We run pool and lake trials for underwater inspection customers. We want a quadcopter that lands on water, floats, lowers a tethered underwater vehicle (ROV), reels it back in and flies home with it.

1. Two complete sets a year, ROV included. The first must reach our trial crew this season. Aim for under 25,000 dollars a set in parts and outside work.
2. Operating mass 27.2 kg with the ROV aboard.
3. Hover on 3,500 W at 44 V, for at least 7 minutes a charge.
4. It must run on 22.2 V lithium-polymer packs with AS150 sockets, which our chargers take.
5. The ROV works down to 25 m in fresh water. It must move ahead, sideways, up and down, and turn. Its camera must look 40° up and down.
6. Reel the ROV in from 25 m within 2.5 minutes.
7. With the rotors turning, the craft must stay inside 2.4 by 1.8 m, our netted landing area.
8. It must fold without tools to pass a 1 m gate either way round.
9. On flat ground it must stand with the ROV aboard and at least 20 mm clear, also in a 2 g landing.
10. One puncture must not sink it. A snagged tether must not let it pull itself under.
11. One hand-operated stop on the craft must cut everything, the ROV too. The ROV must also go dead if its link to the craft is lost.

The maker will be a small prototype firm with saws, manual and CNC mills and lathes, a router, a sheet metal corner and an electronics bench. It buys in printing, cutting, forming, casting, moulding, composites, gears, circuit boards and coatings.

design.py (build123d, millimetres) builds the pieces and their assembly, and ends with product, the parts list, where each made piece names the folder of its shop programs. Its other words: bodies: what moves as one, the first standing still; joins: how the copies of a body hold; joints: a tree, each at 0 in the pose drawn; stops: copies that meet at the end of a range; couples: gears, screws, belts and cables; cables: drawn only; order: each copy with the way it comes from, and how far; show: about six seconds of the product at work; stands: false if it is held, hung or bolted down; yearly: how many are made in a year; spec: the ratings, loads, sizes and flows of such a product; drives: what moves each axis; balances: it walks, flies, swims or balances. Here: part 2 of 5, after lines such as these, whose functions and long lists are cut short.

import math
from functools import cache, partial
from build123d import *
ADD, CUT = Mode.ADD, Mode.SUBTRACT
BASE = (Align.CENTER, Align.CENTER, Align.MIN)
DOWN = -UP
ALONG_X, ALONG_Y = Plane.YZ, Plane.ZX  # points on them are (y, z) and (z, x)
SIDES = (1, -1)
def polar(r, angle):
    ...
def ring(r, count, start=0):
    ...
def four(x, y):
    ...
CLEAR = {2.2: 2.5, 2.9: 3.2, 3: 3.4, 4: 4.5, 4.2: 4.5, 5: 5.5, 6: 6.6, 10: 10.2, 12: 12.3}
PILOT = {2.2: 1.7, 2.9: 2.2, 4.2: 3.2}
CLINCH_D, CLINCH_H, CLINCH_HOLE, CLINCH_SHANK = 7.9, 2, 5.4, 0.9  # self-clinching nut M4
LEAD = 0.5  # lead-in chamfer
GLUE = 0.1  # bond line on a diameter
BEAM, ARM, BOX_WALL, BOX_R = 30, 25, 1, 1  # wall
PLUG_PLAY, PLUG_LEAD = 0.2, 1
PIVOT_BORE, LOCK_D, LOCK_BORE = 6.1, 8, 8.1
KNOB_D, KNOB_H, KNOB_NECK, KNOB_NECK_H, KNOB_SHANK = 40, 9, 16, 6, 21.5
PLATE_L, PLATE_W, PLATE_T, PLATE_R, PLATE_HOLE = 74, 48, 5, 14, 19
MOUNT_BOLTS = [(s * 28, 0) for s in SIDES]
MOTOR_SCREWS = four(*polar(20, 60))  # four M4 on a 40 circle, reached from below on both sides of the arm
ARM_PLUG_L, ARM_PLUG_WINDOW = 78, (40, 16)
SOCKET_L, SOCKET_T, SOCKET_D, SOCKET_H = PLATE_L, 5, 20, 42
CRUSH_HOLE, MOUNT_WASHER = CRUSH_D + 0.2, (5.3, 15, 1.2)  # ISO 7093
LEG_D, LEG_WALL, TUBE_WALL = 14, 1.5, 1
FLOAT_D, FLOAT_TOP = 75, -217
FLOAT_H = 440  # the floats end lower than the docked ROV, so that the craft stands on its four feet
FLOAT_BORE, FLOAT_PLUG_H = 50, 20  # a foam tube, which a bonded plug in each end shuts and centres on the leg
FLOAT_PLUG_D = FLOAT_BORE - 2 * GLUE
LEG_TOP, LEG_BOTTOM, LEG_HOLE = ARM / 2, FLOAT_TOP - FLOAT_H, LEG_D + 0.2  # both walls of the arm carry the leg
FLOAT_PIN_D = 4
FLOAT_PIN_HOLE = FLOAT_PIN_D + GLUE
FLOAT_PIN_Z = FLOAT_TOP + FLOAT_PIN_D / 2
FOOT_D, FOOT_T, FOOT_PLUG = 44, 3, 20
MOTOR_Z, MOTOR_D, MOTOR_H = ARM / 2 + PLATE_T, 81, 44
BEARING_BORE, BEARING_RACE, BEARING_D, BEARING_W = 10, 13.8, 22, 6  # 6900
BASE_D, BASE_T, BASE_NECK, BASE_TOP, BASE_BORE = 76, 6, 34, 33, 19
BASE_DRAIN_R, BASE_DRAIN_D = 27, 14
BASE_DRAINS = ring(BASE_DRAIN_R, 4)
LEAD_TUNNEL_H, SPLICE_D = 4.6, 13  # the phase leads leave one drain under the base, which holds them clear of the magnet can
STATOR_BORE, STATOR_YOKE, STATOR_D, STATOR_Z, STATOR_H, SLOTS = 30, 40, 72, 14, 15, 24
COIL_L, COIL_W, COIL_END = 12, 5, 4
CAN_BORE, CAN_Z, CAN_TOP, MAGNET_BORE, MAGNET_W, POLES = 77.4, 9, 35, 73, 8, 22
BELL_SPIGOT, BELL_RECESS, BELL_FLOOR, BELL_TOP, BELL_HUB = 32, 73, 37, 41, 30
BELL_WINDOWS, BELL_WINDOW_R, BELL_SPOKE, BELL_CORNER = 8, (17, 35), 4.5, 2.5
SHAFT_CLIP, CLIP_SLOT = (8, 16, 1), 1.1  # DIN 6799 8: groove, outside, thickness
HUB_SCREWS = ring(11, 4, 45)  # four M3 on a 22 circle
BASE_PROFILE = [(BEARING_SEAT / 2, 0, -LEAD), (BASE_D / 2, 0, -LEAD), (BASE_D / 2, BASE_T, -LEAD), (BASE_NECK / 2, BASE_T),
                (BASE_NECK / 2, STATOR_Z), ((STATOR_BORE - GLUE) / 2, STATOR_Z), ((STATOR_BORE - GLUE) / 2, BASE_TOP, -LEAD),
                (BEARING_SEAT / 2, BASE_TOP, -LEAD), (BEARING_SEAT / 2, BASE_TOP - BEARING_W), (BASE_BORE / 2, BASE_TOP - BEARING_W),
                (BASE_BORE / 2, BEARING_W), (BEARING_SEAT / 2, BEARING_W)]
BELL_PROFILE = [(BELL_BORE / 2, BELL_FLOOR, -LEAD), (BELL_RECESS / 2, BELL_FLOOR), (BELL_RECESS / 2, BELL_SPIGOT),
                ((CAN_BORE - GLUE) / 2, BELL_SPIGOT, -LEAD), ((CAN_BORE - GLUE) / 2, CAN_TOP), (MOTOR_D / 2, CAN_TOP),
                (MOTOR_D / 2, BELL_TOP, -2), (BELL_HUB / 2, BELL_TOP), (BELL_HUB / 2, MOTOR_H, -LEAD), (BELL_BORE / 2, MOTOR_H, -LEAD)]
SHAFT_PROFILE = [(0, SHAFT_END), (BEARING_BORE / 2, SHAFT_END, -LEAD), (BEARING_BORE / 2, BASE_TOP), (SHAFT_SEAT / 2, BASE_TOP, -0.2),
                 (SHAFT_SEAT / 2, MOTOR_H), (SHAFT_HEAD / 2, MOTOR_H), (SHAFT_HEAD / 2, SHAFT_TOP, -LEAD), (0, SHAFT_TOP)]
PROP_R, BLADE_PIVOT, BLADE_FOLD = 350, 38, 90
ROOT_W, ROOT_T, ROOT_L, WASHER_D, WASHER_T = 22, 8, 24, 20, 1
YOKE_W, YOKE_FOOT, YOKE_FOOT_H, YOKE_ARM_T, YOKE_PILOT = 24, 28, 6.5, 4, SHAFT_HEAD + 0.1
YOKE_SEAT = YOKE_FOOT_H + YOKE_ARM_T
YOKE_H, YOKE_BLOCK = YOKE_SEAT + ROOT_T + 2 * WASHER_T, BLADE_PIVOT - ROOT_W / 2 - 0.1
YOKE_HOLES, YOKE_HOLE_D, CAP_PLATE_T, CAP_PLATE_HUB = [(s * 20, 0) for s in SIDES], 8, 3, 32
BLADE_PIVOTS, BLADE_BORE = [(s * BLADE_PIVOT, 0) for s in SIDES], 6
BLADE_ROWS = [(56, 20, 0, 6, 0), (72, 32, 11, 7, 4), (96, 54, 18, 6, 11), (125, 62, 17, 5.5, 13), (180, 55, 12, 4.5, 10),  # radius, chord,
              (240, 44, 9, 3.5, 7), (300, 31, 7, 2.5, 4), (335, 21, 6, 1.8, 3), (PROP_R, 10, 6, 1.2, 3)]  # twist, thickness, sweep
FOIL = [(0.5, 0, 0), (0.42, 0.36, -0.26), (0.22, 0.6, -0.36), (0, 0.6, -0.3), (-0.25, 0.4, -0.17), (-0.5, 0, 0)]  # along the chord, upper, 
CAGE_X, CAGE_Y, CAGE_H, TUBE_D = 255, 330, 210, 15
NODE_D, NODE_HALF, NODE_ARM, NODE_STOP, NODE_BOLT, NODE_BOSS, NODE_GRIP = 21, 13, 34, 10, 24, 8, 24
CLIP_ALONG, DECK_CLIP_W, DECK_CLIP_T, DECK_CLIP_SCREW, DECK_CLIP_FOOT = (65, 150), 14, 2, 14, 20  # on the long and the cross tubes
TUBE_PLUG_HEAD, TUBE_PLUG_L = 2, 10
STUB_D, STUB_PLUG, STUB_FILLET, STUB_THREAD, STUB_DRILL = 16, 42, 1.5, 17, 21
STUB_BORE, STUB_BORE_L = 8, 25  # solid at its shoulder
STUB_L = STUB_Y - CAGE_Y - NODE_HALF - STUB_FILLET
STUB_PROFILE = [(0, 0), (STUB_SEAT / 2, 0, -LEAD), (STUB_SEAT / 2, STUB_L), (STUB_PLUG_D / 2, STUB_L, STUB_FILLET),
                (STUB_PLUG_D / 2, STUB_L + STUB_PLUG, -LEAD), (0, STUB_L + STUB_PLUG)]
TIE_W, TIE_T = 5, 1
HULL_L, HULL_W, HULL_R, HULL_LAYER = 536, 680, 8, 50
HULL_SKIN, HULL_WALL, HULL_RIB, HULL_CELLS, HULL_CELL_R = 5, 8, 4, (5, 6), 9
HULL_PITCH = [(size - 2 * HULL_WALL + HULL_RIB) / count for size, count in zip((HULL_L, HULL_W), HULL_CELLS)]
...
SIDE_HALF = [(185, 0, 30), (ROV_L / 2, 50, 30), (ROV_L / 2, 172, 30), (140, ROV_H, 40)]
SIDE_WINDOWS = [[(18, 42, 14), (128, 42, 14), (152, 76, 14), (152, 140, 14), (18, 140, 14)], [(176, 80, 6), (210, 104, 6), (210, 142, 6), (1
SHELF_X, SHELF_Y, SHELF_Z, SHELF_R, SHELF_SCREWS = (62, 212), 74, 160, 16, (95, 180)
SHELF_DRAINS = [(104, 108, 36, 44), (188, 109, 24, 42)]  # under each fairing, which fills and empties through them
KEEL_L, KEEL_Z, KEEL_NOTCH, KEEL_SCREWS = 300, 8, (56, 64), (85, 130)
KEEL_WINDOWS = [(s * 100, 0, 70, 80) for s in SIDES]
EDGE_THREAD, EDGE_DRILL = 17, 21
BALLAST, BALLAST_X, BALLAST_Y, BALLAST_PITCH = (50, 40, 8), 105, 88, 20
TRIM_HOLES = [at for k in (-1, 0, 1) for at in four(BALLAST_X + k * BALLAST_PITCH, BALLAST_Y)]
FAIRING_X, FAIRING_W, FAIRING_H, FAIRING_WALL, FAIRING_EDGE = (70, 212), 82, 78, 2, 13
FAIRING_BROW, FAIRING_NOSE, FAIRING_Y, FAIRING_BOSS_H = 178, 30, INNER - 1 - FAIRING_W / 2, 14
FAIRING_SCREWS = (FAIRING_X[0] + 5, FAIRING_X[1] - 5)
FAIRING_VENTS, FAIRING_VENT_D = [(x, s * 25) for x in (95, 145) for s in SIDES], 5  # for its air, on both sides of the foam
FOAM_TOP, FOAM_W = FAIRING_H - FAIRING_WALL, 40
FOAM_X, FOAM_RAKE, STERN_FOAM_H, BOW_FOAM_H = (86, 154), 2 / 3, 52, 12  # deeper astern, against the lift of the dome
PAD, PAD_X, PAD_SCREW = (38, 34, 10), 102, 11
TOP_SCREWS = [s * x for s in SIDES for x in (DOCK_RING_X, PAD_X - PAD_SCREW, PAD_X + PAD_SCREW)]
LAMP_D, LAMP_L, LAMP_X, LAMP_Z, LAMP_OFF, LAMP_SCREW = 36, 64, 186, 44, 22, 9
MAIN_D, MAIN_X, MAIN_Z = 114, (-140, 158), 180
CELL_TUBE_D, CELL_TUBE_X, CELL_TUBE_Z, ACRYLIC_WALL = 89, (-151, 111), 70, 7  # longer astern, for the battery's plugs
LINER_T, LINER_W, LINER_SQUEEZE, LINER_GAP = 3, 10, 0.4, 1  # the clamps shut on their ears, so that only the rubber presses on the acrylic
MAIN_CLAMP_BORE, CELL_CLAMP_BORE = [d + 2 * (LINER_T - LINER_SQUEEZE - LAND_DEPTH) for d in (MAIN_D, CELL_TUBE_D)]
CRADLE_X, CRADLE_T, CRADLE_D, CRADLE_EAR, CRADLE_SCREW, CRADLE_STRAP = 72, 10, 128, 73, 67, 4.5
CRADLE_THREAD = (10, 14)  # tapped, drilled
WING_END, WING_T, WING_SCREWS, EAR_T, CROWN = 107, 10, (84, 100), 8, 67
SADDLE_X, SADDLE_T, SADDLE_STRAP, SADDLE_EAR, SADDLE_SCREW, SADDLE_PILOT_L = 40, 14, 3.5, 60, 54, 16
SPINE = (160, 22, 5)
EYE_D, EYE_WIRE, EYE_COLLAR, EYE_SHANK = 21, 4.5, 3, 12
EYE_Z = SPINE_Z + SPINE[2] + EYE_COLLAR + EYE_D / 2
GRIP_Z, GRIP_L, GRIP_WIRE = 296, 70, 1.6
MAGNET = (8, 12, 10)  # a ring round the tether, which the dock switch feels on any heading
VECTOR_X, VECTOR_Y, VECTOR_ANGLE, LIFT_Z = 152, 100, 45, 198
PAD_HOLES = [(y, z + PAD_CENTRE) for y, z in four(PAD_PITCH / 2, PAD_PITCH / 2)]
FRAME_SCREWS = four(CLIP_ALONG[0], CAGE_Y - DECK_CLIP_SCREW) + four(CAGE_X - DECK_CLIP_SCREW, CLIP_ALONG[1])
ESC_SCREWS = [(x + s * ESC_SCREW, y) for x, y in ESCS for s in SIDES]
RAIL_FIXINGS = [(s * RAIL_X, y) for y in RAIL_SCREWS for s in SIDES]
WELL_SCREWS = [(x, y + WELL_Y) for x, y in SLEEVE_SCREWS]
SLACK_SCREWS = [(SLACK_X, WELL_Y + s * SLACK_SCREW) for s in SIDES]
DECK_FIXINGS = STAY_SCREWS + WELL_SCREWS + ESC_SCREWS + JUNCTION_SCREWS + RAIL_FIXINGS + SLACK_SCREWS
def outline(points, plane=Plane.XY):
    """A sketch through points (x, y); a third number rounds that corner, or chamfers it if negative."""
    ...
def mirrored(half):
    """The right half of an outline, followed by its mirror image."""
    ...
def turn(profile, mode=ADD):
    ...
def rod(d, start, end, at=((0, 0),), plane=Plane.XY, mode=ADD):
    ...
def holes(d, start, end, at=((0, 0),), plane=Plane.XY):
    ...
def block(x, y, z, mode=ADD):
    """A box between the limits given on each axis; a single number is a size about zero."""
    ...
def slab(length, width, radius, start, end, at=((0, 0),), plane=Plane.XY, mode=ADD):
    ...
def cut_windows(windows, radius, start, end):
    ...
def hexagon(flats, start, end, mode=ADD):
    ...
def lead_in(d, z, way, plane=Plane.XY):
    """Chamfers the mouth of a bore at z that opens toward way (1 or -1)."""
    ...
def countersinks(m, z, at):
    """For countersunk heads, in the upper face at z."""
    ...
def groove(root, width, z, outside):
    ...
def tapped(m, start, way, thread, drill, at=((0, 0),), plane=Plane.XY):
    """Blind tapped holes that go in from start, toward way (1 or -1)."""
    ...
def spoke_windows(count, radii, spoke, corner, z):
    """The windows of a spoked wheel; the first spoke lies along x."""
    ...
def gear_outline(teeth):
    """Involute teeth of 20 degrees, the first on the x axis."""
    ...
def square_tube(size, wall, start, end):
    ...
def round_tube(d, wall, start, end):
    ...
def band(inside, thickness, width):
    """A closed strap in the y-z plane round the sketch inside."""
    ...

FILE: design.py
def make_knob():
    top = KNOB_NECK_H + KNOB_H
    with BuildPart() as knob:
        turn([(0, -BEAM), (LOCK_D / 2, -BEAM, -1), (LOCK_D / 2, 0), (KNOB_NECK / 2, 0), (KNOB_NECK / 2, KNOB_NECK_H),
              (KNOB_D / 2, KNOB_NECK_H, 2), (KNOB_D / 2, top, 4), (0, top)])
        holes(5, KNOB_NECK_H, top, ring(KNOB_D / 2 + 1.2, 12))
    return knob.part


def make_arm_plug():
    """Closes the arm's end and keeps it square."""
    side = ARM - 2 * BOX_WALL - 0.3
    with BuildPart() as plug:
        block(ARM_PLUG_L, side, side)
        chamfer(plug.faces().sort_by(Axis.X)[0].edges(), PLUG_LEAD)
        slab(*ARM_PLUG_WINDOW, 4, -ARM, ARM, mode=CUT)
        holes(CRUSH_HOLE + 0.2, -ARM, ARM, MOUNT_BOLTS)
    return plug.part


def make_motor_plate():
    with BuildPart() as plate:
        slab(PLATE_L, PLATE_W, PLATE_R, 0, PLATE_T)
        holes(PLATE_HOLE, 0, PLATE_T)
        holes(CLEAR[5], 0, PLATE_T, MOUNT_BOLTS)
        countersinks(5, PLATE_T, MOUNT_BOLTS)
        holes(CLEAR[4], 0, PLATE_T, MOTOR_SCREWS)
    return plate.part


def make_leg_socket():
    with BuildPart() as socket:
        slab(SOCKET_L, ARM - 1, 8, -SOCKET_T, 0)
        turn([(0, -SOCKET_H), (SOCKET_D / 2, -SOCKET_H, 1), (SOCKET_D / 2, -SOCKET_T - 6), (SOCKET_D / 2 + 1.5, -SOCKET_T), (0, -SOCKET_T)])
        holes(LEG_D + 2 * GLUE, -SOCKET_H, 0)
        lead_in(LEG_D + 2 * GLUE, -SOCKET_H, -1)
        holes(CRUSH_HOLE + 0.2, -SOCKET_T, 0, MOUNT_BOLTS)
    return socket.part


def make_leg():
    with BuildPart() as leg:
        round_tube(LEG_D, LEG_WALL, LEG_BOTTOM, LEG_TOP)
        holes(FLOAT_PIN_HOLE, -LEG_D, LEG_D, [(0, FLOAT_PIN_Z)], ALONG_X)
    return leg.part


def make_float():
    with BuildPart() as part:
        round_tube(FLOAT_D, (FLOAT_D - FLOAT_BORE) / 2, 0, FLOAT_H)
    return part.part


def make_float_plug():
    with BuildPart() as plug:
        round_tube(FLOAT_PLUG_D, (FLOAT_PLUG_D - LEG_D) / 2, 0, FLOAT_PLUG_H)
    return plug.part


FLOAT_PIN_PROFILE = [(0, -FLOAT_D / 2), (FLOAT_PIN_D / 2, -FLOAT_D / 2, -LEAD), (FLOAT_PIN_D / 2, FLOAT_D / 2, -LEAD), (0, FLOAT_D / 2)]


def make_float_pin():
    with BuildPart() as pin:
        turn(FLOAT_PIN_PROFILE)
    return pin.part


def make_foot():
    plug = (LEG_D - 2 * LEG_WALL) / 2 - GLUE
    with BuildPart() as foot:
        turn([(0, -FOOT_T), (FOOT_D / 2, -FOOT_T, 1.5), (FOOT_D / 2, 0), (plug, 0), (plug, FOOT_PLUG, -LEAD), (0, FOOT_PLUG)])
    return foot.part


def make_cable_tie(tube):
    """Round a square tube and the phase leads that lie abreast on top of it."""
    inside = [(tube / 2, -tube / 2), (tube / 2, tube / 2), (PHASES * ESC_LEAD_D / 2, tube / 2 + ESC_LEAD_D + 0.4)]
    with BuildPart() as tie:
        band(outline(mirrored(inside)), TIE_T, TIE_W)
        block(TIE_W + 2, (tube / 2 + TIE_T / 2, tube / 2 + 5), (tube / 2 - 7, tube / 2 - 1))
    return tie.part


# ---- Flight motor and propeller
def make_motor_base():
    with BuildPart() as base:
        turn(BASE_PROFILE)
        holes(4, 0, BASE_T, MOTOR_SCREWS)
        holes(BASE_DRAIN_D, 0, BASE_T, BASE_DRAINS)
        block((-BASE_D, -BASE_DRAIN_R), BASE_DRAIN_D, (0, LEAD_TUNNEL_H), CUT)
    return base.part


def wound_stator(bore, yoke, d, z, slots, coil):
    """A yoke with teeth and pole shoes between the heights z, and a coil (length, width, overhang) on each tooth."""
    round_tube(yoke, (yoke - bore) / 2, *z)
    high, middle = z[1] - z[0], sum(z) / 2
    with Locations((0, 0, middle)):
        with PolarLocations((yoke + d) / 4 - 0.6, slots):
            Box((d - yoke) / 2, coil[1] / 2, high)
        with PolarLocations(d / 2 - 0.85, slots):
            Box(1, 0.7 * math.pi * d / slots, high)
        with PolarLocations(d / 2 - 1.8 - coil[0] / 2, slots):
            Box(coil[0], coil[1], high + 2 * coil[2])


def magnets(bore, outside, width, z, count):
    with Locations((0, 0, sum(z) / 2)), PolarLocations((bore + outside) / 4 + 0.1, count):
        Box((outside - bore) / 2 + 0.2, width, z[1] - z[0])


def make_motor_stator():
    with BuildPart() as stator:
        wound_stator(STATOR_BORE, STATOR_YOKE, STATOR_D, (STATOR_Z, STATOR_Z + STATOR_H), SLOTS, (COIL_L, COIL_W, COIL_END))
        rod(SPLICE_D, 1, STATOR_Z - COIL_END + 1, [(-BASE_DRAIN_R, 0)])  # the potted splice of the phase leads
    return stator.part


def make_magnet_can():
    with BuildPart() as can:
        round_tube(MOTOR_D, (MOTOR_D - CAN_BORE) / 2, CAN_Z, CAN_TOP)
        magnets(MAGNET_BORE, CAN_BORE, MAGNET_W, (STATOR_Z, STATOR_Z + STATOR_H), POLES)
    return can.part


def bell_windows():
    return spoke_windows(BELL_WINDOWS, BELL_WINDOW_R, BELL_SPOKE, BELL_CORNER, BELL_FLOOR)


def make_motor_bell():
    with BuildPart() as bell:
        turn(BELL_PROFILE)
        extrude(bell_windows(), BELL_TOP - BELL_FLOOR, mode=CUT)
        holes(3, BELL_FLOOR, MOTOR_H, HUB_SCREWS)
    return bell.part


def make_motor_shaft():
    with BuildPart() as shaft:
        turn(SHAFT_PROFILE)
        groove(SHAFT_CLIP[0], CLIP_SLOT, -CLIP_SLOT / 2, BEARING_BORE)
    return shaft.part


def yoke_plan():
    with BuildSketch() as plan:
        SlotCenterToCenter(2 * BLADE_PIVOT, YOKE_W)
    return plan.sketch


def make_blade_yoke():
    with BuildPart() as yoke:
        extrude(yoke_plan(), YOKE_H)
        for s in SIDES:
            block((s * YOKE_BLOCK, s * PROP_R), YOKE_W, (YOKE_SEAT, YOKE_H), CUT)
            block((s * YOKE_FOOT / 2, s * PROP_R), YOKE_W, (0, YOKE_FOOT_H), CUT)
        holes(YOKE_PILOT, 0, YOKE_H)
        holes(YOKE_HOLE_D, 0, YOKE_H, YOKE_HOLES)
        holes(CLEAR[3], 0, YOKE_H, HUB_SCREWS)
        holes(BLADE_BORE, 0, YOKE_H, BLADE_PIVOTS)
    return yoke.part


def make_blade_plate():
    with BuildPart() as plate:
        extrude(yoke_plan(), CAP_PLATE_T)
        rod(CAP_PLATE_HUB, 0, CAP_PLATE_T)
        holes(YOKE_HOLE_D, 0, CAP_PLATE_T, YOKE_HOLES + [(0, 0)])
        holes(CLEAR[3], 0, CAP_PLATE_T, HUB_SCREWS)
        holes(BLADE_BORE, 0, CAP_PLATE_T, BLADE_PIVOTS)
    return plate.part


def make_blade(hand):
    """About its pivot. Hand 1 turns anticlockwise, with its leading edge toward +y."""
    with BuildPart() as blade:
        for radius, chord, twist, thickness, sweep in BLADE_ROWS:
            with BuildSketch(ALONG_X.offset(radius - BLADE_PIVOT)):
                with BuildLine():
                    for face in (1, 2):
                        points = [Vector(row[0] * chord - sweep, row[face] * thickness).rotate(Axis.Z, twist) for row in FOIL]
                        Spline(*points)
                make_face()
        loft()
        block((0, ROOT_L), ROOT_W, ROOT_T)
        rod(ROOT_W, -ROOT_T / 2, ROOT_T / 2)
        holes(BLADE_BORE, -ROOT_T, ROOT_T)
        if hand < 0:
            mirror(about=Plane.XZ, mode=Mode.REPLACE)
    return blade.part


# ---- Cage, deck and hull
CROSS_HALF, LONG_HALF, POST_HALF = CAGE_Y + NODE_HALF, CAGE_X - NODE_STOP, CAGE_H / 2 - NODE_STOP
POST_BOLTS = [s * (CAGE_H / 2 - NODE_BOLT) for s in SIDES]


def make_cage_tube(half):
    with BuildPart() as tube:
        round_tube(TUBE_D, TUBE_WALL, -half, half)
    return tube.part


def make_post():
    with BuildPart() as post:
        round_tube(TUBE_D, TUBE_WALL, -POST_HALF, POST_HALF)
        holes(CLEAR[3], -TUBE_D, TUBE_D, [(0, z) for z in POST_BOLTS], ALONG_X)
    return post.part


def make_tube_plug():
    bore = TUBE_D / 2 - TUBE_WALL + 0.02
    with BuildPart() as plug:
        turn([(0, -TUBE_PLUG_L), (bore, -TUBE_PLUG_L, -1), (bore, 0), (TUBE_D / 2, 0), (TUBE_D / 2, TUBE_PLUG_HEAD, 1), (0, TUBE_PLUG_HEAD)])
    return plug.part


def make_deck_clip():
    """Hooks under a tube that runs along x; its foot, with a clinch nut, lies under the deck, toward +y."""
    r, t = TUBE_D / 2, DECK_CLIP_T
    with BuildPart() as clip:
        with BuildSketch(ALONG_X):
            Circle(r + t)
            Circle(r, mode=CUT)
            Rectangle(2 * TUBE_D, TUBE_D, align=(Align.CENTER, Align.MIN), mode=CUT)
            add(outline([(r, 0), (r + t, 0), (r + t, r - t), (DECK_CLIP_FOOT, r - t), (DECK_CLIP_FOOT, r), (r, r, t)]))
        extrude(amount=DECK_CLIP_W / 2, both=True)
        holes(CLINCH_HOLE, 0, r, [(0, DECK_CLIP_SCREW)])
    return clip.part


def make_cage_corner():
    """The cross tube passes through along y; the long tube enters along x and the post along z."""
    bore = TUBE_D + 2 * GLUE
    with BuildPart() as corner:
        slab(NODE_D + 1, NODE_D + 1, 8, -NODE_HALF, NODE_HALF, plane=ALONG_Y)
        rod(NODE_D, 0, NODE_ARM, plane=ALONG_X)
        rod(NODE_D, 0, NODE_ARM)
        rod(NODE_BOSS, -NODE_GRIP / 2, NODE_GRIP / 2, [(0, NODE_BOLT)], ALONG_X)
        holes(bore, -NODE_HALF, NODE_HALF, plane=ALONG_Y)
        for plane in (ALONG_X, Plane.XY):
            holes(bore, NODE_STOP, NODE_ARM, plane=plane)
            lead_in(bore, NODE_ARM, 1, plane)
        for s in SIDES:
            lead_in(bore, s * NODE_HALF, s, ALONG_Y)
        holes(CLEAR[3], -NODE_D, NODE_D, [(0, NODE_BOLT)], ALONG_X)
    return corner.part


def make_beam_stub():
    with BuildPart() as stub:
        turn(STUB_PROFILE)
        tapped(6, 0, 1, STUB_THREAD, STUB_DRILL)
        holes(STUB_BORE, STUB_L + STUB_PLUG - STUB_BORE_L, STUB_L + STUB_PLUG)
    return stub.part


def pack_strap_slots():
    """Two slots beside each flight pack, as (x, y, length, width)."""
    slots = []
    for x, y, angle in PACKS:
        size = (PACK_STRAP_W + 2, STRAP_SLOT) if angle % 180 == 0 else (STRAP_SLOT, PACK_STRAP_W + 2)
        for s in SIDES:
            dx, dy = polar(s * (PACK[1] + STRAP_SLOT) / 2, angle + 90)
            slots.append((x + dx, y + dy, *size))
    return slots


def make_deck():
    (nx, ny), half_l, half_w = DECK_NOTCH, DECK_L / 2, DECK_W / 2
    with BuildPart() as deck:
        extrude(outline(mirrored([(nx, -half_w, 3), (nx, -ny, 3), (half_l, -ny, 3), (half_l, ny, 3), (nx, ny, 3), (nx, half_w, 3)])), DECK_T)
        cut_windows(DECK_WINDOWS + POCKETS, WINDOW_R, 0, DECK_T)
        rod(DECK_TAB, 0, DECK_T, FRAME_SCREWS)
        cut_windows(pack_strap_slots(), 1, 0, DECK_T)
        holes(TRUMPET_D + 0.4, 0, DECK_T, [WELL])
        holes(CLEAR[4], 0, DECK_T, FRAME_SCREWS)
        holes(CLINCH_HOLE, 0, DECK_T, DECK_FIXINGS)
    return deck.part


def hull_cells():
    """As (x, y, length, width). The cell round the tether's way begins beyond it."""
    length, width = [pitch - HULL_RIB for pitch in HULL_PITCH]
    cells = []
    for place in GridLocations(*HULL_PITCH, *HULL_CELLS).local_locations:
        x, y, _ = place.position
        lost = WELL_Y + WELL_CORE - (y - width / 2) if abs(x) < length / 2 and abs(y - WELL_Y) < width / 2 else 0
        cells.append((x, y + lost / 2, length, width - lost))
    return cells


def make_hull_layer():
    """The upper layer; z is from its top, downward. The dock switch goes into its pocket from below."""
    floor = HULL_LAYER - REED_L - REED_PLAY
    with BuildPart() as layer:
        slab(HULL_L, HULL_W, HULL_R, 0, HULL_LAYER)
        cut_windows(hull_cells(), HULL_CELL_R, HULL_SKIN, HULL_LAYER)
        holes(SLEEVE_HOLE, 0, HULL_LAYER, [WELL])
        holes(REED_POCKET, floor, HULL_LAYER, [REED_AT])
        with Locations(Pos(*REED_AT, floor) * Rot(180, 0, 0)):
            Cone(REED_POCKET / 2, 0, 0.3 * REED_POCKET, align=BASE, mode=CUT)  # the drill's point
        holes(REED_LEAD_HOLE, 0, HULL_LAYER, [REED_AT])
    return layer.part


def make_lower_hull_layer():
    """The mouth's hole is wide enough to pass the dock switch."""
    with BuildPart() as layer:
        slab(HULL_L, HULL_W, HULL_R, 0, HULL_LAYER)
        cut_windows(hull_cells(), HULL_CELL_R, HULL_SKIN, HULL_LAYER)
        holes(MOUTH_HOLE, 0, HULL_LAYER, [WELL])
    return layer.part


SCREW_RELIEFS = WELL_SCREWS + ESC_SCREWS + RAIL_FIXINGS + SLACK_SCREWS


def make_hull_filler():
    """A grid inside the lower frame that carries the deck on the hull. It is open at its sides and ends, and drains."""
    with BuildPart() as layer:
        with BuildSketch() as grid:
            with GridLocations(2 * RAIL_X, 0, 2, 1):
                Rectangle(FILLER_BAR, FILLER_W)
            with Locations(*[(s * (RAIL_X + FILLER_L / 2) / 2, y) for s in SIDES for y in FILLER_ARMS]):
                Rectangle(FILLER_L / 2 - RAIL_X, FILLER_BAR)
            with Locations(WELL):
                Rectangle(2 * RAIL_X, FILLER_PAD)
            fillet(grid.vertices(), FILLER_R)
        extrude(amount=FILLER_T)
        holes(RELIEF_D, 0, FILLER_T, SCREW_RELIEFS)
        holes(TRUMPET_D + 1, 0, FILLER_T, [WELL])
        block(FILLER_SLOT, (WELL_Y, WELL_Y + FILLER_PAD), (0, FILLER_T), CUT)  # for the dock switch's lead
    return layer.part

STAY_HOLES = [(x, y - HULL_W / 2) for x, y in STAY_SCREWS if y > 0]


def make_hull_stay():
    """Lies on the deck's edge and hangs down the hull's side, which is at y = 0."""
    section = [(-STAY_FOOT, 0), (0, 0, STAY_R), (0, -STAY_DROP), (STAY_T, -STAY_DROP), (STAY_T, STAY_T, STAY_R + STAY_T), (-STAY_FOOT, STAY_T)]
    with BuildPart() as stay:
        extrude(outline(section, ALONG_X), STAY_W / 2, both=True)
        holes(CLEAR[4], 0, STAY_T, STAY_HOLES)
    return stay.part


def make_fairlead():
    with BuildPart() as sleeve:
        turn(SLEEVE_PROFILE)
        holes(CLEAR[4], 0, SLEEVE_FLANGE_T, SLEEVE_SCREWS)
    return sleeve.part


def make_fairlead_mouth():
    with BuildPart() as mouth:
        turn(MOUTH_PROFILE)
        holes(SLEEVE_D, *MOUTH_THREAD)
        holes(MOUTH_PIN_D, -MOUTH_FLANGE_T, 0, MOUTH_PINS)
    return mouth.part


def make_slack_switch():
    """Its sprung lever is drawn as one with it, pressed down by the tether"""
    bar = SLACK_BAR_X - SLACK_X
    with BuildPart() as switch:
        slab(SLACK[0], SLACK[1], 2, 0, SLACK[2])
        slab(SLACK[0] - 4, 2 * SLACK_SCREW + 10, 3, 0, SLACK_TAB_T)
        rod(SLACK_BAR_D - 1, 0, bar, [(0, SLACK_BAR_Z)], ALONG_X)
        rod(SLACK_BAR_D, -SLACK_BAR_L / 2, SLACK_BAR_L / 2, [(SLACK_BAR_Z, bar)], ALONG_Y)
        holes(CLEAR[4], 0, SLACK_TAB_T, [(0, s * SLACK_SCREW) for s in SIDES])
    return switch.part


# ---- Power
def make_flight_pack():
    with BuildPart() as pack:
        block(PACK[0], PACK[1], (0, PACK[2]))
        fillet(pack.edges().filter_by(Axis.X), 4)
        rod(PACK_PLUG_D, 0, PACK[0] / 2 + PACK_PLUG_L, [(y, PACK_PLUG_Z) for y in PACK_POLES.values()], ALONG_X)
    return pack.part


def make_pack_pad():
    with BuildPart() as pad:
        slab(PACK_PAD[0], PACK_PAD[1], 4, 0, PACK_PAD[2])
    return pad.part


def make_pack_strap():
    with BuildPart() as strap:
        band(outline(mirrored([(PACK[1] / 2, -DECK_T - PACK_PAD[2]), (PACK[1] / 2, PACK[2], 4)])), WEB_T, PACK_STRAP_W)
    return strap.part


def make_speed_controller():
    with BuildPart() as esc:
        slab(ESC[0], ESC[1], 3, 0, ESC[2])
        slab(ESC[0] + 2 * ESC_TAB[0], 12, 3, 0, ESC_TAB[1])
        with Locations((0, 0, ESC[2])), GridLocations(0, 5, 1, 6):
            Box(ESC[0], 2.5, 8, mode=CUT)  # cooling fins
        holes(CLEAR[4], 0, ESC_TAB[1], [(s * ESC_SCREW, 0) for s in SIDES])
    return esc.part


BAR_SCREWS = [(BAR_X[MINUS], s * BAR_SCREW) for s in SIDES]
SIDE_PORTS = [(y, z) for z in LUG_Z.values() for k, y in enumerate(BAR_TAPS) if k != FUSE_TAP]
PLUS_TAPS = BAR_TAPS[1:-1:2]


def make_junction_box():
    """The leads come in through its walls and are bolted down from above, so that the lid comes off by itself."""
    length, width, high = JUNCTION
    with BuildPart() as box:
        slab(length, width, 5, 0, high - LID_STOP_H)
        slab(16, 2 * JUNCTION_FEET[0][1] + 12, 5, 0, ESC_TAB[1])
        slab(length - 2 * JUNCTION_WALL, width - 2 * JUNCTION_WALL, 3, JUNCTION_WALL, high, mode=CUT)
        rod(POST_D, 0, high - LID_STOP_H, JUNCTION_POSTS)
        rod(LID_STOP_D, 0, high, JUNCTION_POSTS)
        rod(POST_D, 0, BAR_Z[MINUS], BAR_SCREWS)
        holes(PILOT[2.9], high - 9, high, JUNCTION_POSTS)
        holes(PILOT[2.9], JUNCTION_WALL, BAR_Z[MINUS], BAR_SCREWS)
        holes(CLEAR[4], 0, ESC_TAB[1], JUNCTION_FEET)
        holes(GROMMET_HOLE, -length / 2, JUNCTION_WALL - length / 2, SIDE_PORTS, ALONG_X)
        holes(GROMMET_HOLE, -width / 2, JUNCTION_WALL - width / 2, [(z, x) for x, z in END_PORTS], ALONG_Y)
    return box.part


def make_junction_lid():
    with BuildPart() as lid:
        slab(JUNCTION[0], JUNCTION[1], 5, 0, JUNCTION_LID_T)
        holes(CLEAR[2.9], 0, JUNCTION_LID_T, JUNCTION_POSTS)
        holes(STOP_HOLE, 0, JUNCTION_LID_T, [STOP_AT])
    return lid.part


def make_junction_seal():
    with BuildPart() as seal:
        slab(JUNCTION[0], JUNCTION[1], 5, 0, LID_SEAL_T)
        slab(JUNCTION[0] - 2 * LID_SEAL_W, JUNCTION[1] - 2 * LID_SEAL_W, 1, 0, LID_SEAL_T, mode=CUT)
        rod(POST_D + 1.6, 0, LID_SEAL_T, JUNCTION_POSTS)
        holes(LID_STOP_D + 0.1, 0, LID_SEAL_T, JUNCTION_POSTS)
    return seal.part


def make_bus_bar():
    """The minus bar, on posts of the box."""
    with BuildPart() as bar:
        slab(BAR_W, BAR_L[MINUS], 3, 0, BAR_T)
        holes(4, 0, BAR_T, [(0, y) for y in BAR_TAPS])
        holes(CLEAR[2.9], 0, BAR_T, [(0, y) for _, y in BAR_SCREWS])
    return bar.part


def make_plus_bar():
    """It lies on the main switch's two outputs."""
    with BuildPart() as bar:
        slab(BAR_W, BAR_L[PLUS], 3, 0, BAR_T)
        holes(4, 0, BAR_T, [(0, y) for y in PLUS_TAPS])
        holes(CLEAR[4], 0, BAR_T, [(0, y) for y in CUTOFF_OUTPUTS])
    return bar.part


CUTOFF_TERMINALS = {BAR_Z[PLUS] + BAR_T: [(BAR_X[PLUS], y) for y in CUTOFF_INPUTS], BAR_Z[PLUS]: [(BAR_X[PLUS], y) for y in CUTOFF_OUTPUTS]}


def make_main_switch():
    """About the junction box's origin."""
    with BuildPart() as switch:
        slab(CUTOFF[0], CUTOFF[1], 2, JUNCTION_WALL, JUNCTION_WALL + CUTOFF[2], [(CUTOFF_X, 0)])
        for top, at in CUTOFF_TERMINALS.items():
            rod(CUTOFF_BOSS, JUNCTION_WALL, top, at)
            holes(4, top - CUTOFF_THREAD, top, at)
    return switch.part


# ---- Winch
def make_rail():
    """Spacers drop through its upper wall, so that the screws do not crush it."""
    with BuildPart() as rail:
        square_tube(RAIL, RAIL_WALL, -DECK_W / 2, DECK_W / 2)
        holes(CLEAR[4], -RAIL, 0, [(y, 0) for y in RAIL_SCREWS])
        holes(SPACER_D + 0.2, 0, RAIL, [(y, 0) for y in RAIL_SCREWS])
    return rail.part


CHEEK_LEG = (RAIL_X - CHEEK_LEG_W / 2, RAIL_X + CHEEK_LEG_W / 2)
CHEEK_FLAT = CHEEK_H - CHEEK_BEND_R - CHEEK_T  # from the bearing down to the start of the bend
GEARBOX_HOLES = [(x, y - GEAR_CENTRES) for x, y in GEARBOX_SCREWS]


def cheek_plate(driven, leg_end):
    """The upright face of a cheek about its bearing, with legs down to leg_end."""
    with BuildSketch() as plate:
        add(outline(mirrored([(CHEEK_LEG[0], -CHEEK_ARCH, 4), (CHEEK_LEG[0], -leg_end), (CHEEK_LEG[1], -leg_end),
                              (CHEEK_LEG[1], -CHEEK_KNEE, 10), (22, CHEEK_TOP, 24)])))
        if driven:
            with Locations((0, -GEAR_CENTRES)):
                Circle(GEARBOX_PILOT / 2 + 0.1, mode=CUT)
            with Locations(*GEARBOX_HOLES):
                Circle(CLEAR[4] / 2, mode=CUT)
            for s in SIDES:
                add(outline([(s * x, *rest) for x, *rest in CHEEK_SIDE_WINDOW]), mode=CUT)
        else:
            add(outline(CHEEK_WINDOW), mode=CUT)
    return plate.sketch


def make_cheek(driven):
    foot = [(-CHEEK_FLAT + 1, 0), (-CHEEK_FLAT + 1, CHEEK_T), (-CHEEK_H + CHEEK_T, CHEEK_T, CHEEK_BEND_R), (-CHEEK_H + CHEEK_T, CHEEK_FOOT),
            (-CHEEK_H, CHEEK_FOOT), (-CHEEK_H, 0, CHEEK_BEND_R + CHEEK_T)]
    with BuildPart() as cheek:
        extrude(cheek_plate(driven, CHEEK_FLAT), CHEEK_T)
        for s in SIDES:
            extrude(outline(foot, ALONG_X.offset(s * RAIL_X)), CHEEK_LEG_W / 2, both=True)
        with BuildSketch(ALONG_Y.offset(-CHEEK_H)), Locations(*[(CHEEK_SCREW, s * RAIL_X) for s in SIDES]):
            SlotCenterToCenter(CHEEK_SLOT, CLEAR[4])
        extrude(amount=CHEEK_T, mode=CUT)
        holes(BUSH_D, 0, CHEEK_T)
        if driven:
            holes(4, 0, CHEEK_T, HOUSING_SCREWS)
    return cheek.part


def make_turned(profile):
    """A bush, sleeve or ring that is all one profile."""
    with BuildPart() as part:
        turn(profile)
    return part.part


AXLE_PIN_Y = SPOOL_NEAR - SPOOL_PIN_Z


def make_axle():
    """Hollow, so that the tether's cores reach the slip ring."""
    with BuildPart() as axle:
        turn(AXLE_PROFILE)
        holes(SPOOL_PIN_HOLE, -AXLE_D, AXLE_D, [(0, AXLE_PIN_Y)], ALONG_X)
        holes(AXLE_PORT_D, 0, AXLE_D, [(0, AXLE_PORT_Y)], ALONG_X)
        for y in AXLE_GROOVES:
            groove(AXLE_CLIP[0], AXLE_SLOT, y, AXLE_D)
        with BuildSketch(ALONG_X), Locations((0, AXLE_Y[1])):
            SlotCenterToCenter(2 * KEYWAY_L, KEYWAY_W, rotation=90)
        extrude(amount=AXLE_D, mode=CUT)
    return axle.part


def make_axle_potting():
    with BuildPart() as potting:
        rod(AXLE_D - 2 * AXLE_WALL, AXLE_PORT_Y - AXLE_POTTING_L / 2, AXLE_PORT_Y + AXLE_POTTING_L / 2)
        rod(AXLE_PORT_D, 0, AXLE_D / 2, [(0, AXLE_PORT_Y)], ALONG_X)
    return potting.part


def make_spool_flange():
    peg = STAVE_D - 2 * TUBE_WALL - 0.2
    with BuildPart() as flange:
        turn([(0, 0), (FLANGE_D / 2, 0, 1.5), (FLANGE_D / 2, RIM_H, 1), (FLANGE_D / 2 - RIM_T, RIM_H), (FLANGE_D / 2 - RIM_T, FLANGE_T),
              (SPOOL_HUB_D / 2, FLANGE_T), (SPOOL_HUB_D / 2, SPOOL_HUB_H), (0, SPOOL_HUB_H)])
        extrude(spoke_windows(SPOKES, SPOKE_R, SPOKE_W, 4, 0), FLANGE_T, mode=CUT)
        with PolarLocations(SPOKE_R[1] / 2, SPOKES):
            Box(SPOKE_R[1], RIB_T, RIB_H, align=BASE)
        rod(WHEEL_BOSS, 0, SPOOL_HUB_H, WHEEL_BOLTS)
        rod(peg, -PEG_H + 1, 0, STAVES)
        with Locations(*[(x, y, -PEG_H) for x, y in STAVES]):
            Cone(peg / 2 - LEAD, peg / 2, 1, align=BASE)
        holes(RIM_HOLE_D, 0, FLANGE_T, RIM_HOLES)
        holes(CLEAR[4], -PEG_H, SPOOL_HUB_H, TIE_RODS + WHEEL_BOLTS)
        holes(AXLE_BORE, 0, SPOOL_HUB_H)
        lead_in(AXLE_BORE, 0, -1)
        lead_in(AXLE_BORE, SPOOL_HUB_H, 1)
        holes(SPOOL_PIN_D + 0.4, -SPOOL_HUB_D / 2, SPOOL_HUB_D / 2, [(SPOOL_PIN_Z, 0)], ALONG_Y)
    return flange.part


def make_stave():
    with BuildPart() as stave:
        round_tube(STAVE_D, TUBE_WALL, 0, SPOOL_GAP)
    return stave.part


MARK_ANGLE, MARK_Z = 15, (COIL_TURNS[1] + 0.5) * TETHER_D  # the end magnet lies between two staves, on the last dead turn


def make_tether_coil():
    """Two layers of turns, the outer one nested in the inner. The inner end bends in over a stave and lies along the far flange.

    There is no level wind: under power the turns heap up about the middle. They are drawn as laid by hand, as one solid
    """
    core, full = STAVE_R + STAVE_D / 2, COIL_TURNS[1] * TETHER_D
    bend, z = COIL_R[0] - TAIL_BEND, SPOOL_GAP - TAIL_OFF
    with BuildPart() as coil:
        with BuildSketch(Plane.XZ):
            Polygon((core, 0), (COIL_R[1] + 1.5, 0), (COIL_R[1] + 1.5, full), (COIL_R[0] + 1.5, full), (COIL_R[0] + 1.5, SPOOL_GAP), (core, SPOOL_GAP), align=None)
            with Locations(*[(COIL_R[k < COIL_TURNS[1]], (k + 0.5) * TETHER_D) for k in range(COIL_TURNS[0])]):
                Circle(TETHER_D / 2 - 0.05)
        revolve(axis=Axis.Z)
        with BuildSketch(ALONG_X.offset(bend)) as section, Locations((TAIL_BEND, z)):
            Circle(TETHER_D / 2 - 0.1)
        revolve(section.sketch, Axis((bend, 0, 0), DOWN), 80)
        rod(TETHER_D - 0.2, TAIL_END, bend, [(TAIL_BEND, z)], ALONG_X)
        with Locations(Rot(0, 0, MARK_ANGLE) * Pos(COIL_R[0], 0, MARK_Z) * Rot(90, 0, 0)):  # the turns give way to the end magnet
            Cylinder(MAGNET[1] / 2 + 0.2, MAGNET[2], mode=CUT)
            Cylinder(TETHER_D / 2 - 0.3, MAGNET[2])
    return coil.part


def make_tail_clip():
    """About its bolt, on the flange's inner face; the tether runs along x."""
    with BuildPart() as clip:
        rod(2 * TAIL_OFF, -TAIL_CLIP_W / 2, TAIL_CLIP_W / 2, [(TAIL_CLIP_OFF, TAIL_OFF)], ALONG_X)
        block(TAIL_CLIP_W, (0, TAIL_CLIP_OFF), (0, TAIL_CLIP_TAB))
        rod(TAIL_CLIP_W - 1, 0, TAIL_CLIP_TAB)
        holes(TETHER_D - 0.2, -TAIL_CLIP_W / 2, TAIL_CLIP_W / 2, [(TAIL_CLIP_OFF, TAIL_OFF)], ALONG_X)
        holes(CLEAR[4], 0, TAIL_CLIP_TAB)
    return clip.part


def wheel_windows():
    return spoke_windows(SPOKES, WHEEL_WINDOW_R, WHEEL_SPOKE, 2.5, 0)


def make_spool_wheel():
    with BuildPart() as wheel:
        extrude(gear_outline(WHEEL_TEETH), WHEEL_T)
        extrude(wheel_windows(), WHEEL_T, mode=CUT)
        holes(AXLE_D + 0.03, 0, WHEEL_T)
        holes(CLEAR[4], 0, WHEEL_T, WHEEL_BOLTS)
    return wheel.part


def make_pinion():
    with BuildPart() as pinion:
        extrude(gear_outline(PINION_TEETH), PINION_T)
        turn([(0, PINION_T), *PINION_PROFILE[3:5], (0, PINION_L)])
        holes(OUTPUT_D, 0, PINION_L)
        lead_in(OUTPUT_D, PINION_L, 1)
        block((0, KEY_TOP), KEY_W, (0, PINION_L), CUT)
        holes(4, 0, PINION_HUB, [(PINION_SCREW_Z, 0)], ALONG_Y)
    return pinion.part


GUARD_SCREWS, MOTOR_FIXINGS = GEARBOX_SCREWS[1:3], GEARBOX_SCREWS[0::3]


def make_pinion_guard():
    """A cup on the cheek's inner face, open toward the wheel; the gearmotor's lower screws hold it."""
    with BuildPart() as guard:
        rod(GUARD_BORE + 2 * GUARD_T, 0, GUARD_H)
        slab(2 * GUARD_SCREWS[0][0] + 10, 12, 5, 0, GUARD_T, [(0, GUARD_SCREWS[0][1] + 1)])
        holes(GUARD_BORE, 0, GUARD_H - GUARD_FLOOR)
        holes(MODULE * (WHEEL_TEETH + 2) + 2 * GUARD_GAP, BUSH_FLANGE_T - GUARD_GAP, GUARD_H, [(0, GEAR_CENTRES)])
        holes(CLEAR[4], 0, GUARD_T, GUARD_SCREWS)
    return guard.part


def make_gearmotor():
    """Its mounting face is z = 0; the motor lies along +x, under the worm wheel, with the brake on its tail."""
    worm = [(-WORM_OFFSET, WORM_Z)]
    with BuildPart() as case:
        slab(GEARBOX[0], GEARBOX[1], 7, 0, GEARBOX[2])
        rod(GEARBOX_PILOT, -CHEEK_T, 0)
        rod(28, 0, GEARBOX[0] / 2 + 4, worm, ALONG_X)
        rod(WINCH_MOTOR_D, GEARBOX[0] / 2 + 3, MOTOR_TAIL, worm, ALONG_X)
        rod(BRAKE_D, MOTOR_TAIL, MOTOR_TAIL + BRAKE_L, worm, ALONG_X)
        holes(OUTPUT_D + 0.1, -CHEEK_T, 20)
        holes(4, 0, 10, GEARBOX_SCREWS)
    return case.part


def make_gearmotor_shaft():
    with BuildPart() as shaft:
        rod(OUTPUT_D - 0.02, -CHEEK_T - OUTPUT_L, 20)
        block((0, KEY_TOP - 0.2), KEY_W, (-CHEEK_T - OUTPUT_L, -CHEEK_T - OUTPUT_L + PINION_L))
    return shaft.part


def make_slip_ring_housing():
    with BuildPart() as housing:
        inside = HOUSING_D / 2 - HOUSING_WALL
        turn([(inside, 0), (HOUSING_FLANGE / 2, 0), (HOUSING_FLANGE / 2, HOUSING_FLANGE_T), (HOUSING_D / 2, HOUSING_FLANGE_T, 1), (HOUSING_D / 2, HOUSING_L),
              (0, HOUSING_L), (0, HOUSING_L - HOUSING_END), (inside, HOUSING_L - HOUSING_END)])
        rod(HOUSING_BOSS, HOUSING_L - HOUSING_END, HOUSING_L, SLIP_SCREWS)
        holes(SLIP_D + 0.3, HOUSING_L - HOUSING_END, HOUSING_L)
        lead_in(SLIP_D + 0.3, HOUSING_L, 1)
        holes(CLEAR[4], 0, HOUSING_FLANGE_T, HOUSING_SCREWS)
        holes(PILOT[4.2], HOUSING_L - HOUSING_END + 0.6, HOUSING_L, SLIP_SCREWS)
        holes(HOUSING_DRAIN, -HOUSING_D, 0, [(HOUSING_L - SLIP_L - SLIP_STUB - DOG_GAP, 0)], ALONG_Y)
    return housing.part


def make_slip_ring():
    with BuildPart() as capsule:
        rod(SLIP_D, -SLIP_L, SLIP_BACK)
        hexagon(SLIP_GLAND_D, SLIP_BACK, SLIP_BACK + SLIP_GLAND_L / 2)
        rod(SLIP_GLAND_D - 2, SLIP_BACK, SLIP_BACK + SLIP_GLAND_L)
        rod(SLIP_FLANGE, 0, SLIP_FLANGE_T)
        holes(SLIP_STUB_D + 0.1, -SLIP_L, -SLIP_L / 2)
        holes(SLIP_HOLE, 0, SLIP_FLANGE_T, SLIP_SCREWS)
    return capsule.part


def make_drive_dog():
    """Bonded on the slip ring's rotor, from whose end z is measured. Its nose finds the axle's bore, and its lug the keyway."""
    nose, face = AXLE_D / 2 - AXLE_WALL - DOG_PLAY, 2 * DOG_PLAY - DOG_GAP
    with BuildPart() as dog:
        turn([(DOG_BORE / 2, -DOG_GAP - DOG_NOSE), (nose, -DOG_GAP - DOG_NOSE, -LEAD), (nose, face), (AXLE_D / 2, face), (AXLE_D / 2, DOG_GRIP),
              (SLIP_STUB_D / 2 + GLUE, DOG_GRIP, -LEAD), (SLIP_STUB_D / 2 + GLUE, 0), (DOG_BORE / 2, 0)])
        block((DOG_BORE / 2 + LEAD, AXLE_D / 2 - LEAD), KEYWAY_W - 2 * DOG_PLAY, (-DOG_GAP - KEYWAY_L, face))
    return dog.part


# ---- Equipment box
STAND_SIDE_WINDOW = (STAND_L - 2 * STAND_POST, STAND_H - 2 * STAND_MARGIN)


def make_box_stand():
    """A channel with its feet turned inward; its top face is z = 0."""
    half, t, outer, toe = STAND_HALF, STAND_T, STAND_R + STAND_T, STAND_HALF - STAND_FOOT
    section = [(half, 0, outer), (half, -STAND_H, outer), (toe, -STAND_H), (toe, t - STAND_H), (half - t, t - STAND_H, STAND_R), (half - t, -t, STAND_R)]
    with BuildPart() as stand:
        extrude(outline(mirrored(section), Plane.XZ), STAND_L / 2, both=True)
        slab(*STAND_TOP_WINDOW, WINDOW_R, -t, 0, mode=CUT)
        slab(*STAND_SIDE_WINDOW, WINDOW_R, -half, half, [(0, -STAND_H / 2)], ALONG_X, CUT)
        holes(CLEAR[4], -STAND_H, t - STAND_H, four(RAIL_X, STAND_SCREW))
        holes(STAND_ACCESS, -t, 0, four(RAIL_X, STAND_SCREW))
    return stand.part


def drafted(length, width, radius, depth, edge, inset):
    """A dish with its rim on z = 0 and its bottom toward +z, made smaller all over by inset."""
    taper = (depth - inset) * math.tan(math.radians(CASE_DRAFT))
    with BuildPart() as dish:
        for z, less in ((0, inset), (depth - inset, inset + taper)):
            with BuildSketch(Plane.XY.offset(z)):
                RectangleRounded(length - 2 * less, width - 2 * less, radius - less)
        loft(ruled=True)
        fillet(dish.edges().group_by(Axis.Z)[-1], edge - inset)
    return dish.part


def tub_form(inset):
    return drafted(CASE[0], CASE[1], CASE_R, CASE[2], CASE_EDGE, inset)


def lid_form(inset):
    top = LID_SKIRT - inset
    with BuildPart() as form:
        add(drafted(*LID, CASE_R + 4, LID_SKIRT, LID_EDGE, inset))
        for z, margin in ((top, LID_RIM - inset / 2), (top - LID_DIP, LID_RIM + 2 * LID_DIP - inset / 2)):
            with BuildSketch(Plane.XY.offset(z)):
                RectangleRounded(LID[0] - 2 * margin, LID[1] - 2 * margin, CASE_R + 4 - margin)
        loft(ruled=True, mode=CUT)
    return form.part


def make_box_tub():
    """Bottom up, as it comes off its tool."""
    with BuildPart() as tub:
        add(tub_form(0))
        add(tub_form(CASE_T), mode=CUT)
        holes(CLEAR[12], CASE[2] - 2 * CASE_T, CASE[2], BOX_PORTS)
    return tub.part


def make_box_lid():
    with BuildPart() as lid:
        add(lid_form(0))
        add(lid_form(CASE_T), mode=CUT)
    return lid.part


def make_gasket():
    with BuildPart() as gasket:
        for over, mode in ((GASKET_OVER, ADD), (GASKET_OVER - GASKET_W, CUT)):
            slab(CASE[0] + 2 * over, CASE[1] + 2 * over, CASE_R + over, 0, GASKET_T, mode=mode)
    return gasket.part


def make_box_strap():
    """Round the lid, the tub and the top of the stand; z is from the tub's underside."""
    floor = CASE[1] / 2 - CASE[2] * math.tan(math.radians(CASE_DRAFT))
    stand = [STAND_Y - CASE_Y + s * STAND_L / 2 for s in SIDES]
    side = [(floor, 0, 3), (LID[1] / 2, LID_Z - LID_SKIRT - 1), (LID[1] / 2, LID_Z, LID_EDGE)]
    with BuildPart() as strap:
        band(outline([(stand[0], -STAND_T), *mirrored(side), (stand[1], -STAND_T)]), WEB_T, CASE_STRAP_W)
        back, front, low = LID[1] / 2 - LID_EDGE, LID[1] / 2 - LID_EDGE - BUCKLE[1], LID_Z + WEB_T / 2
        buckle = outline([(front, low), (back, low), (back, low + BUCKLE[2], -4), (front, low + BUCKLE[2], -4)], ALONG_X)
        extrude(buckle, BUCKLE[0] / 2, both=True)
    return strap.part


BOARD_POSTS = [(BOARD_AT[0] + x, BOARD_AT[1] + y) for x, y in BOARD_SCREWS]


def make_avionics_tray():
    (length, width, _), mast = AVIONICS["Satellite receiver"]
    with BuildPart() as tray:
        slab(TRAY[0], TRAY[1], 6, 0, TRAY[2])
        rod(MAST_D, 0, MAST_H, [mast])
        holes(MAST_D - 4, 0, MAST_H, [mast])
        slab(length, width, 2, MAST_H, MAST_H + TRAY[2], [mast])
        slab(BOARD[0] - 24, BOARD[1] - 14, 6, 0, TRAY[2], [BOARD_AT], mode=CUT)
        rod(7, 0, TRAY[2] + TRAY_BOSS_H, BOARD_POSTS)
        holes(PILOT[2.9], 1, TRAY[2] + TRAY_BOSS_H, BOARD_POSTS)
    return tray.part


def make_winch_board():
    with BuildPart() as board:
        block(BOARD[0], BOARD[1], (0, BOARD[2]))
        holes(BOARD_HOLE, 0, BOARD[2], BOARD_SCREWS)
    return board.part


# ---- ROV frame
SHELF_MID, KEEL_MID = SHELF_Z + PANEL_T / 2, KEEL_Z + PANEL_T / 2
FRAME_HOLES = [(s * x, z) for s in SIDES for xs, z in ((SHELF_SCREWS, SHELF_MID), (KEEL_SCREWS, KEEL_MID)) for x in xs]
LIFT_HOLES = [(y, LIFT_Z - z) for y, z in PAD_HOLES]
LAMP_HOLES = [(LAMP_X + s * LAMP_SCREW, LAMP_Z) for s in SIDES]
VECTOR_HOLES = [(VECTOR_X + polar(z, -VECTOR_ANGLE)[0] + polar(y, 90 - VECTOR_ANGLE)[0],
                 VECTOR_Y + polar(z, -VECTOR_ANGLE)[1] + polar(y, 90 - VECTOR_ANGLE)[1]) for y, z in PAD_HOLES]
FAIRING_HOLES = [(x, FAIRING_Y) for x in FAIRING_SCREWS]
WING_HOLES = [(CRADLE_X, y) for y in WING_SCREWS]
SADDLE_HOLES = four(SADDLE_X, SADDLE_SCREW)


def make_side_plate():
    with BuildPart() as plate:
        extrude(outline(mirrored(SIDE_HALF)), SIDE_T)
        for window in SIDE_WINDOWS:
            for s in SIDES:
                extrude(outline([(s * x, *rest) for x, *rest in window]), SIDE_T, mode=CUT)
        holes(CLEAR[5], 0, SIDE_T, FRAME_HOLES)
        holes(CLEAR[2.9], 0, SIDE_T, LIFT_HOLES)
        holes(CLEAR[4], 0, SIDE_T, LAMP_HOLES)
        tapped(4, ROV_H, -1, EDGE_THREAD, EDGE_DRILL, [(SIDE_T / 2, x) for x in TOP_SCREWS], ALONG_Y)
    return plate.part

def make_centre_panel():
    """Front left as drawn; turned over or round, it serves all four corners."""
    with BuildPart() as panel:
        extrude(outline([(SHELF_X[0], SHELF_Y), (SHELF_X[1], SHELF_Y, SHELF_R), (SHELF_X[1], INNER), (SHELF_X[0], INNER)]), PANEL_T)
        cut_windows(SHELF_DRAINS, WINDOW_R, 0, PANEL_T)
        holes(CLEAR[2.9], 0, PANEL_T, VECTOR_HOLES + FAIRING_HOLES)
        holes(4, 0, PANEL_T, WING_HOLES)
        tapped(5, INNER, -1, EDGE_THREAD, EDGE_DRILL, [(PANEL_T / 2, x) for x in SHELF_SCREWS], ALONG_Y)
    return panel.part


def make_bottom_panel():
    """Notched on both sides for the lift thrusters' jets."""
    (nx, ny), half = KEEL_NOTCH, KEEL_L / 2
    with BuildPart() as panel:
        extrude(outline(mirrored([(nx, -ny, 12), (nx, -INNER), (half, -INNER), (half, INNER), (nx, INNER), (nx, ny, 12)])), PANEL_T)
        cut_windows(KEEL_WINDOWS, 14, 0, PANEL_T)
        holes(CLEAR[4.2], 0, PANEL_T, SADDLE_HOLES)
        holes(5, 0, PANEL_T, TRIM_HOLES)
        for s in SIDES:
            tapped(5, s * INNER, -s, EDGE_THREAD, EDGE_DRILL, [(PANEL_T / 2, d * x) for d in SIDES for x in KEEL_SCREWS], ALONG_Y)
    return panel.part


def make_ballast():
    with BuildPart() as weight:
        slab(BALLAST[0], BALLAST[1], 6, 0, BALLAST[2])
        holes(CLEAR[5], 0, BALLAST[2])
    return weight.part


def fairing_form(inset):
    back, front, top = FAIRING_X[0] + inset, FAIRING_X[1] - inset, FAIRING_H - inset
    side = [(back, 0), (front, 0), (front, FAIRING_NOSE - inset / 3, 36 - inset), (FAIRING_BROW - inset / 2, top, 44 - inset), (back, top, 16 - inset)]
    with BuildPart() as form:
        extrude(outline(side, Plane.XZ), FAIRING_W / 2 - inset, both=True)
        rims = [e for face in form.faces().filter_by(Axis.Y) for e in face.edges() if e.center().Z > 1]
        fillet(rims, FAIRING_EDGE - inset)
    return form.part


def make_fairing():
    bosses = [(x, 0) for x in FAIRING_SCREWS]
    with BuildPart() as fairing:
        add(fairing_form(0))
        add(fairing_form(FAIRING_WALL), mode=CUT)
        rod(POST_D, 0, FAIRING_BOSS_H, bosses)
        holes(PILOT[2.9], 0, FAIRING_BOSS_H - 4, bosses)
        holes(FAIRING_VENT_D, FAIRING_H / 2, FAIRING_H, FAIRING_VENTS)
    return fairing.part


def make_buoyancy_block(high):
    """Bonded under the fairing's roof. With the fairings flooded, the four leave the ROV level and about 0.3 kg light in fresh water."""
    (back, front), floor = FOAM_X, FOAM_TOP - high
    with BuildPart() as foam:
        extrude(outline([(back, floor), (front + FOAM_RAKE * high, floor), (front, FOAM_TOP), (back, FOAM_TOP)]), FOAM_W)
    return foam.part


PAD_FIXINGS = [(s * PAD_SCREW, 0) for s in SIDES]


def make_dock_pad():
    with BuildPart() as pad:
        slab(PAD[0], PAD[1], 2, 0, PAD[2])
        holes(CLEAR[4], 0, PAD[2], PAD_FIXINGS)
        countersinks(4, PAD[2], PAD_FIXINGS)
    return pad.part


def make_lamp():
    """It shines along +x; its foot looks toward +z."""
    with BuildPart() as lamp:
        rod(LAMP_D, -LAMP_L / 2 + 8, LAMP_L / 2, plane=ALONG_X)
        rod(LAMP_D / 2, -LAMP_L / 2, 0, plane=ALONG_X)
        holes(LAMP_D - 8, LAMP_L / 2 - 2, LAMP_L / 2, plane=ALONG_X)
        slab(2 * LAMP_SCREW + 12, 14, 3, 0, LAMP_OFF)
        holes(4, LAMP_OFF - 8, LAMP_OFF, [(s * LAMP_SCREW, 0) for s in SIDES])
    return lamp.part


def strap_over_tube(bore, thickness, ear):
    """The upper half of a split clamp."""
    with BuildSketch() as strap:
        Circle(bore / 2 + thickness)
        Rectangle(2 * ear, 2 * EAR_T)
        Circle(bore / 2, mode=CUT)
        Rectangle(2 * bore, bore, align=(Align.CENTER, Align.MAX), mode=CUT)
    return strap.sketch


def make_liner(bore):
    """A strip stuck into the upper half of a clamp; it is drawn unsqueezed."""
    with BuildPart() as liner:
        round_tube(bore, LINER_T, -LINER_W / 2, LINER_W / 2)
        block(bore, (-bore, LINER_GAP / 2), LINER_W, CUT)
    return liner.part


WING_TOP = SHELF_Z - MAIN_Z


def make_cradle():
    with BuildPart() as cradle:
        with BuildSketch():
            Circle(CRADLE_D / 2)
            add(outline(mirrored([(WING_END, WING_TOP - WING_T), (WING_END, WING_TOP), (CRADLE_EAR, WING_TOP), (CRADLE_EAR, 0)])))
            Circle(MAIN_CLAMP_BORE / 2, mode=CUT)
            Rectangle(2 * MAIN_D, MAIN_D, align=(Align.CENTER, Align.MIN), mode=CUT)
        extrude(amount=CRADLE_T)
        tapped(4, 0, -1, *CRADLE_THREAD, [(CRADLE_T / 2, s * CRADLE_SCREW) for s in SIDES], ALONG_Y)
        holes(CLEAR[4], WING_TOP - WING_T, WING_TOP, [(CRADLE_T / 2, s * y) for s in SIDES for y in WING_SCREWS], ALONG_Y)
    return cradle.part


def make_tube_clamp():
    with BuildPart() as clamp:
        extrude(strap_over_tube(MAIN_CLAMP_BORE, CRADLE_STRAP, CRADLE_EAR), CRADLE_T)
        block(SPINE[1], (MAIN_CLAMP_BORE / 2 + 1, CROWN), (0, CRADLE_T))
        holes(CLEAR[4], 0, EAR_T, [(CRADLE_T / 2, s * CRADLE_SCREW) for s in SIDES], ALONG_Y)
        holes(4, 0, CROWN, [(CRADLE_T / 2, 0)], ALONG_Y)
    return clamp.part


def make_spine():
    with BuildPart() as spine:
        slab(SPINE[0], SPINE[1], 6, 0, SPINE[2])
        holes(CLEAR[4], 0, SPINE[2], [(s * CRADLE_X, 0) for s in SIDES])
        holes(CLEAR[5], 0, SPINE[2])
    return spine.part


def make_eye_bolt():
    with BuildPart() as eye:
        rod(5, -EYE_SHANK, 0)
        rod(13, 0, EYE_COLLAR + 2)
        with Locations((0, 0, EYE_COLLAR + EYE_D / 2)):
            Torus((EYE_D - EYE_WIRE) / 2, EYE_WIRE / 2, rotation=(90, 0, 0))
    return eye.part


def make_tether_grip():
    """A wire mesh that tightens on the tether, with a bail through the eye; z is from the ROV's underside."""
    r = (TETHER_D + GRIP_WIRE) / 2 + 0.1
    bend = EYE_Z + EYE_D / 2 - EYE_WIRE - GRIP_WIRE / 2 - 0.03 + r
    with BuildPart() as grip:
        with Locations((0, 0, bend)):
            Torus(r, GRIP_WIRE / 2, rotation=(0, 90, 0))
        block(2 * TETHER_D, 2 * TETHER_D, (bend, GRIP_Z), CUT)
        rod(GRIP_WIRE, bend, GRIP_Z + 1, [(0, s * r) for s in SIDES])
        round_tube(2 * r + GRIP_WIRE + 0.1, GRIP_WIRE + 0.1, GRIP_Z, GRIP_Z + GRIP_L)
    return grip.part


SADDLE_FOOT = KEEL_Z + PANEL_T - CELL_TUBE_Z
SADDLE_BORES = [(SADDLE_T / 2, s * SADDLE_SCREW) for s in SIDES]
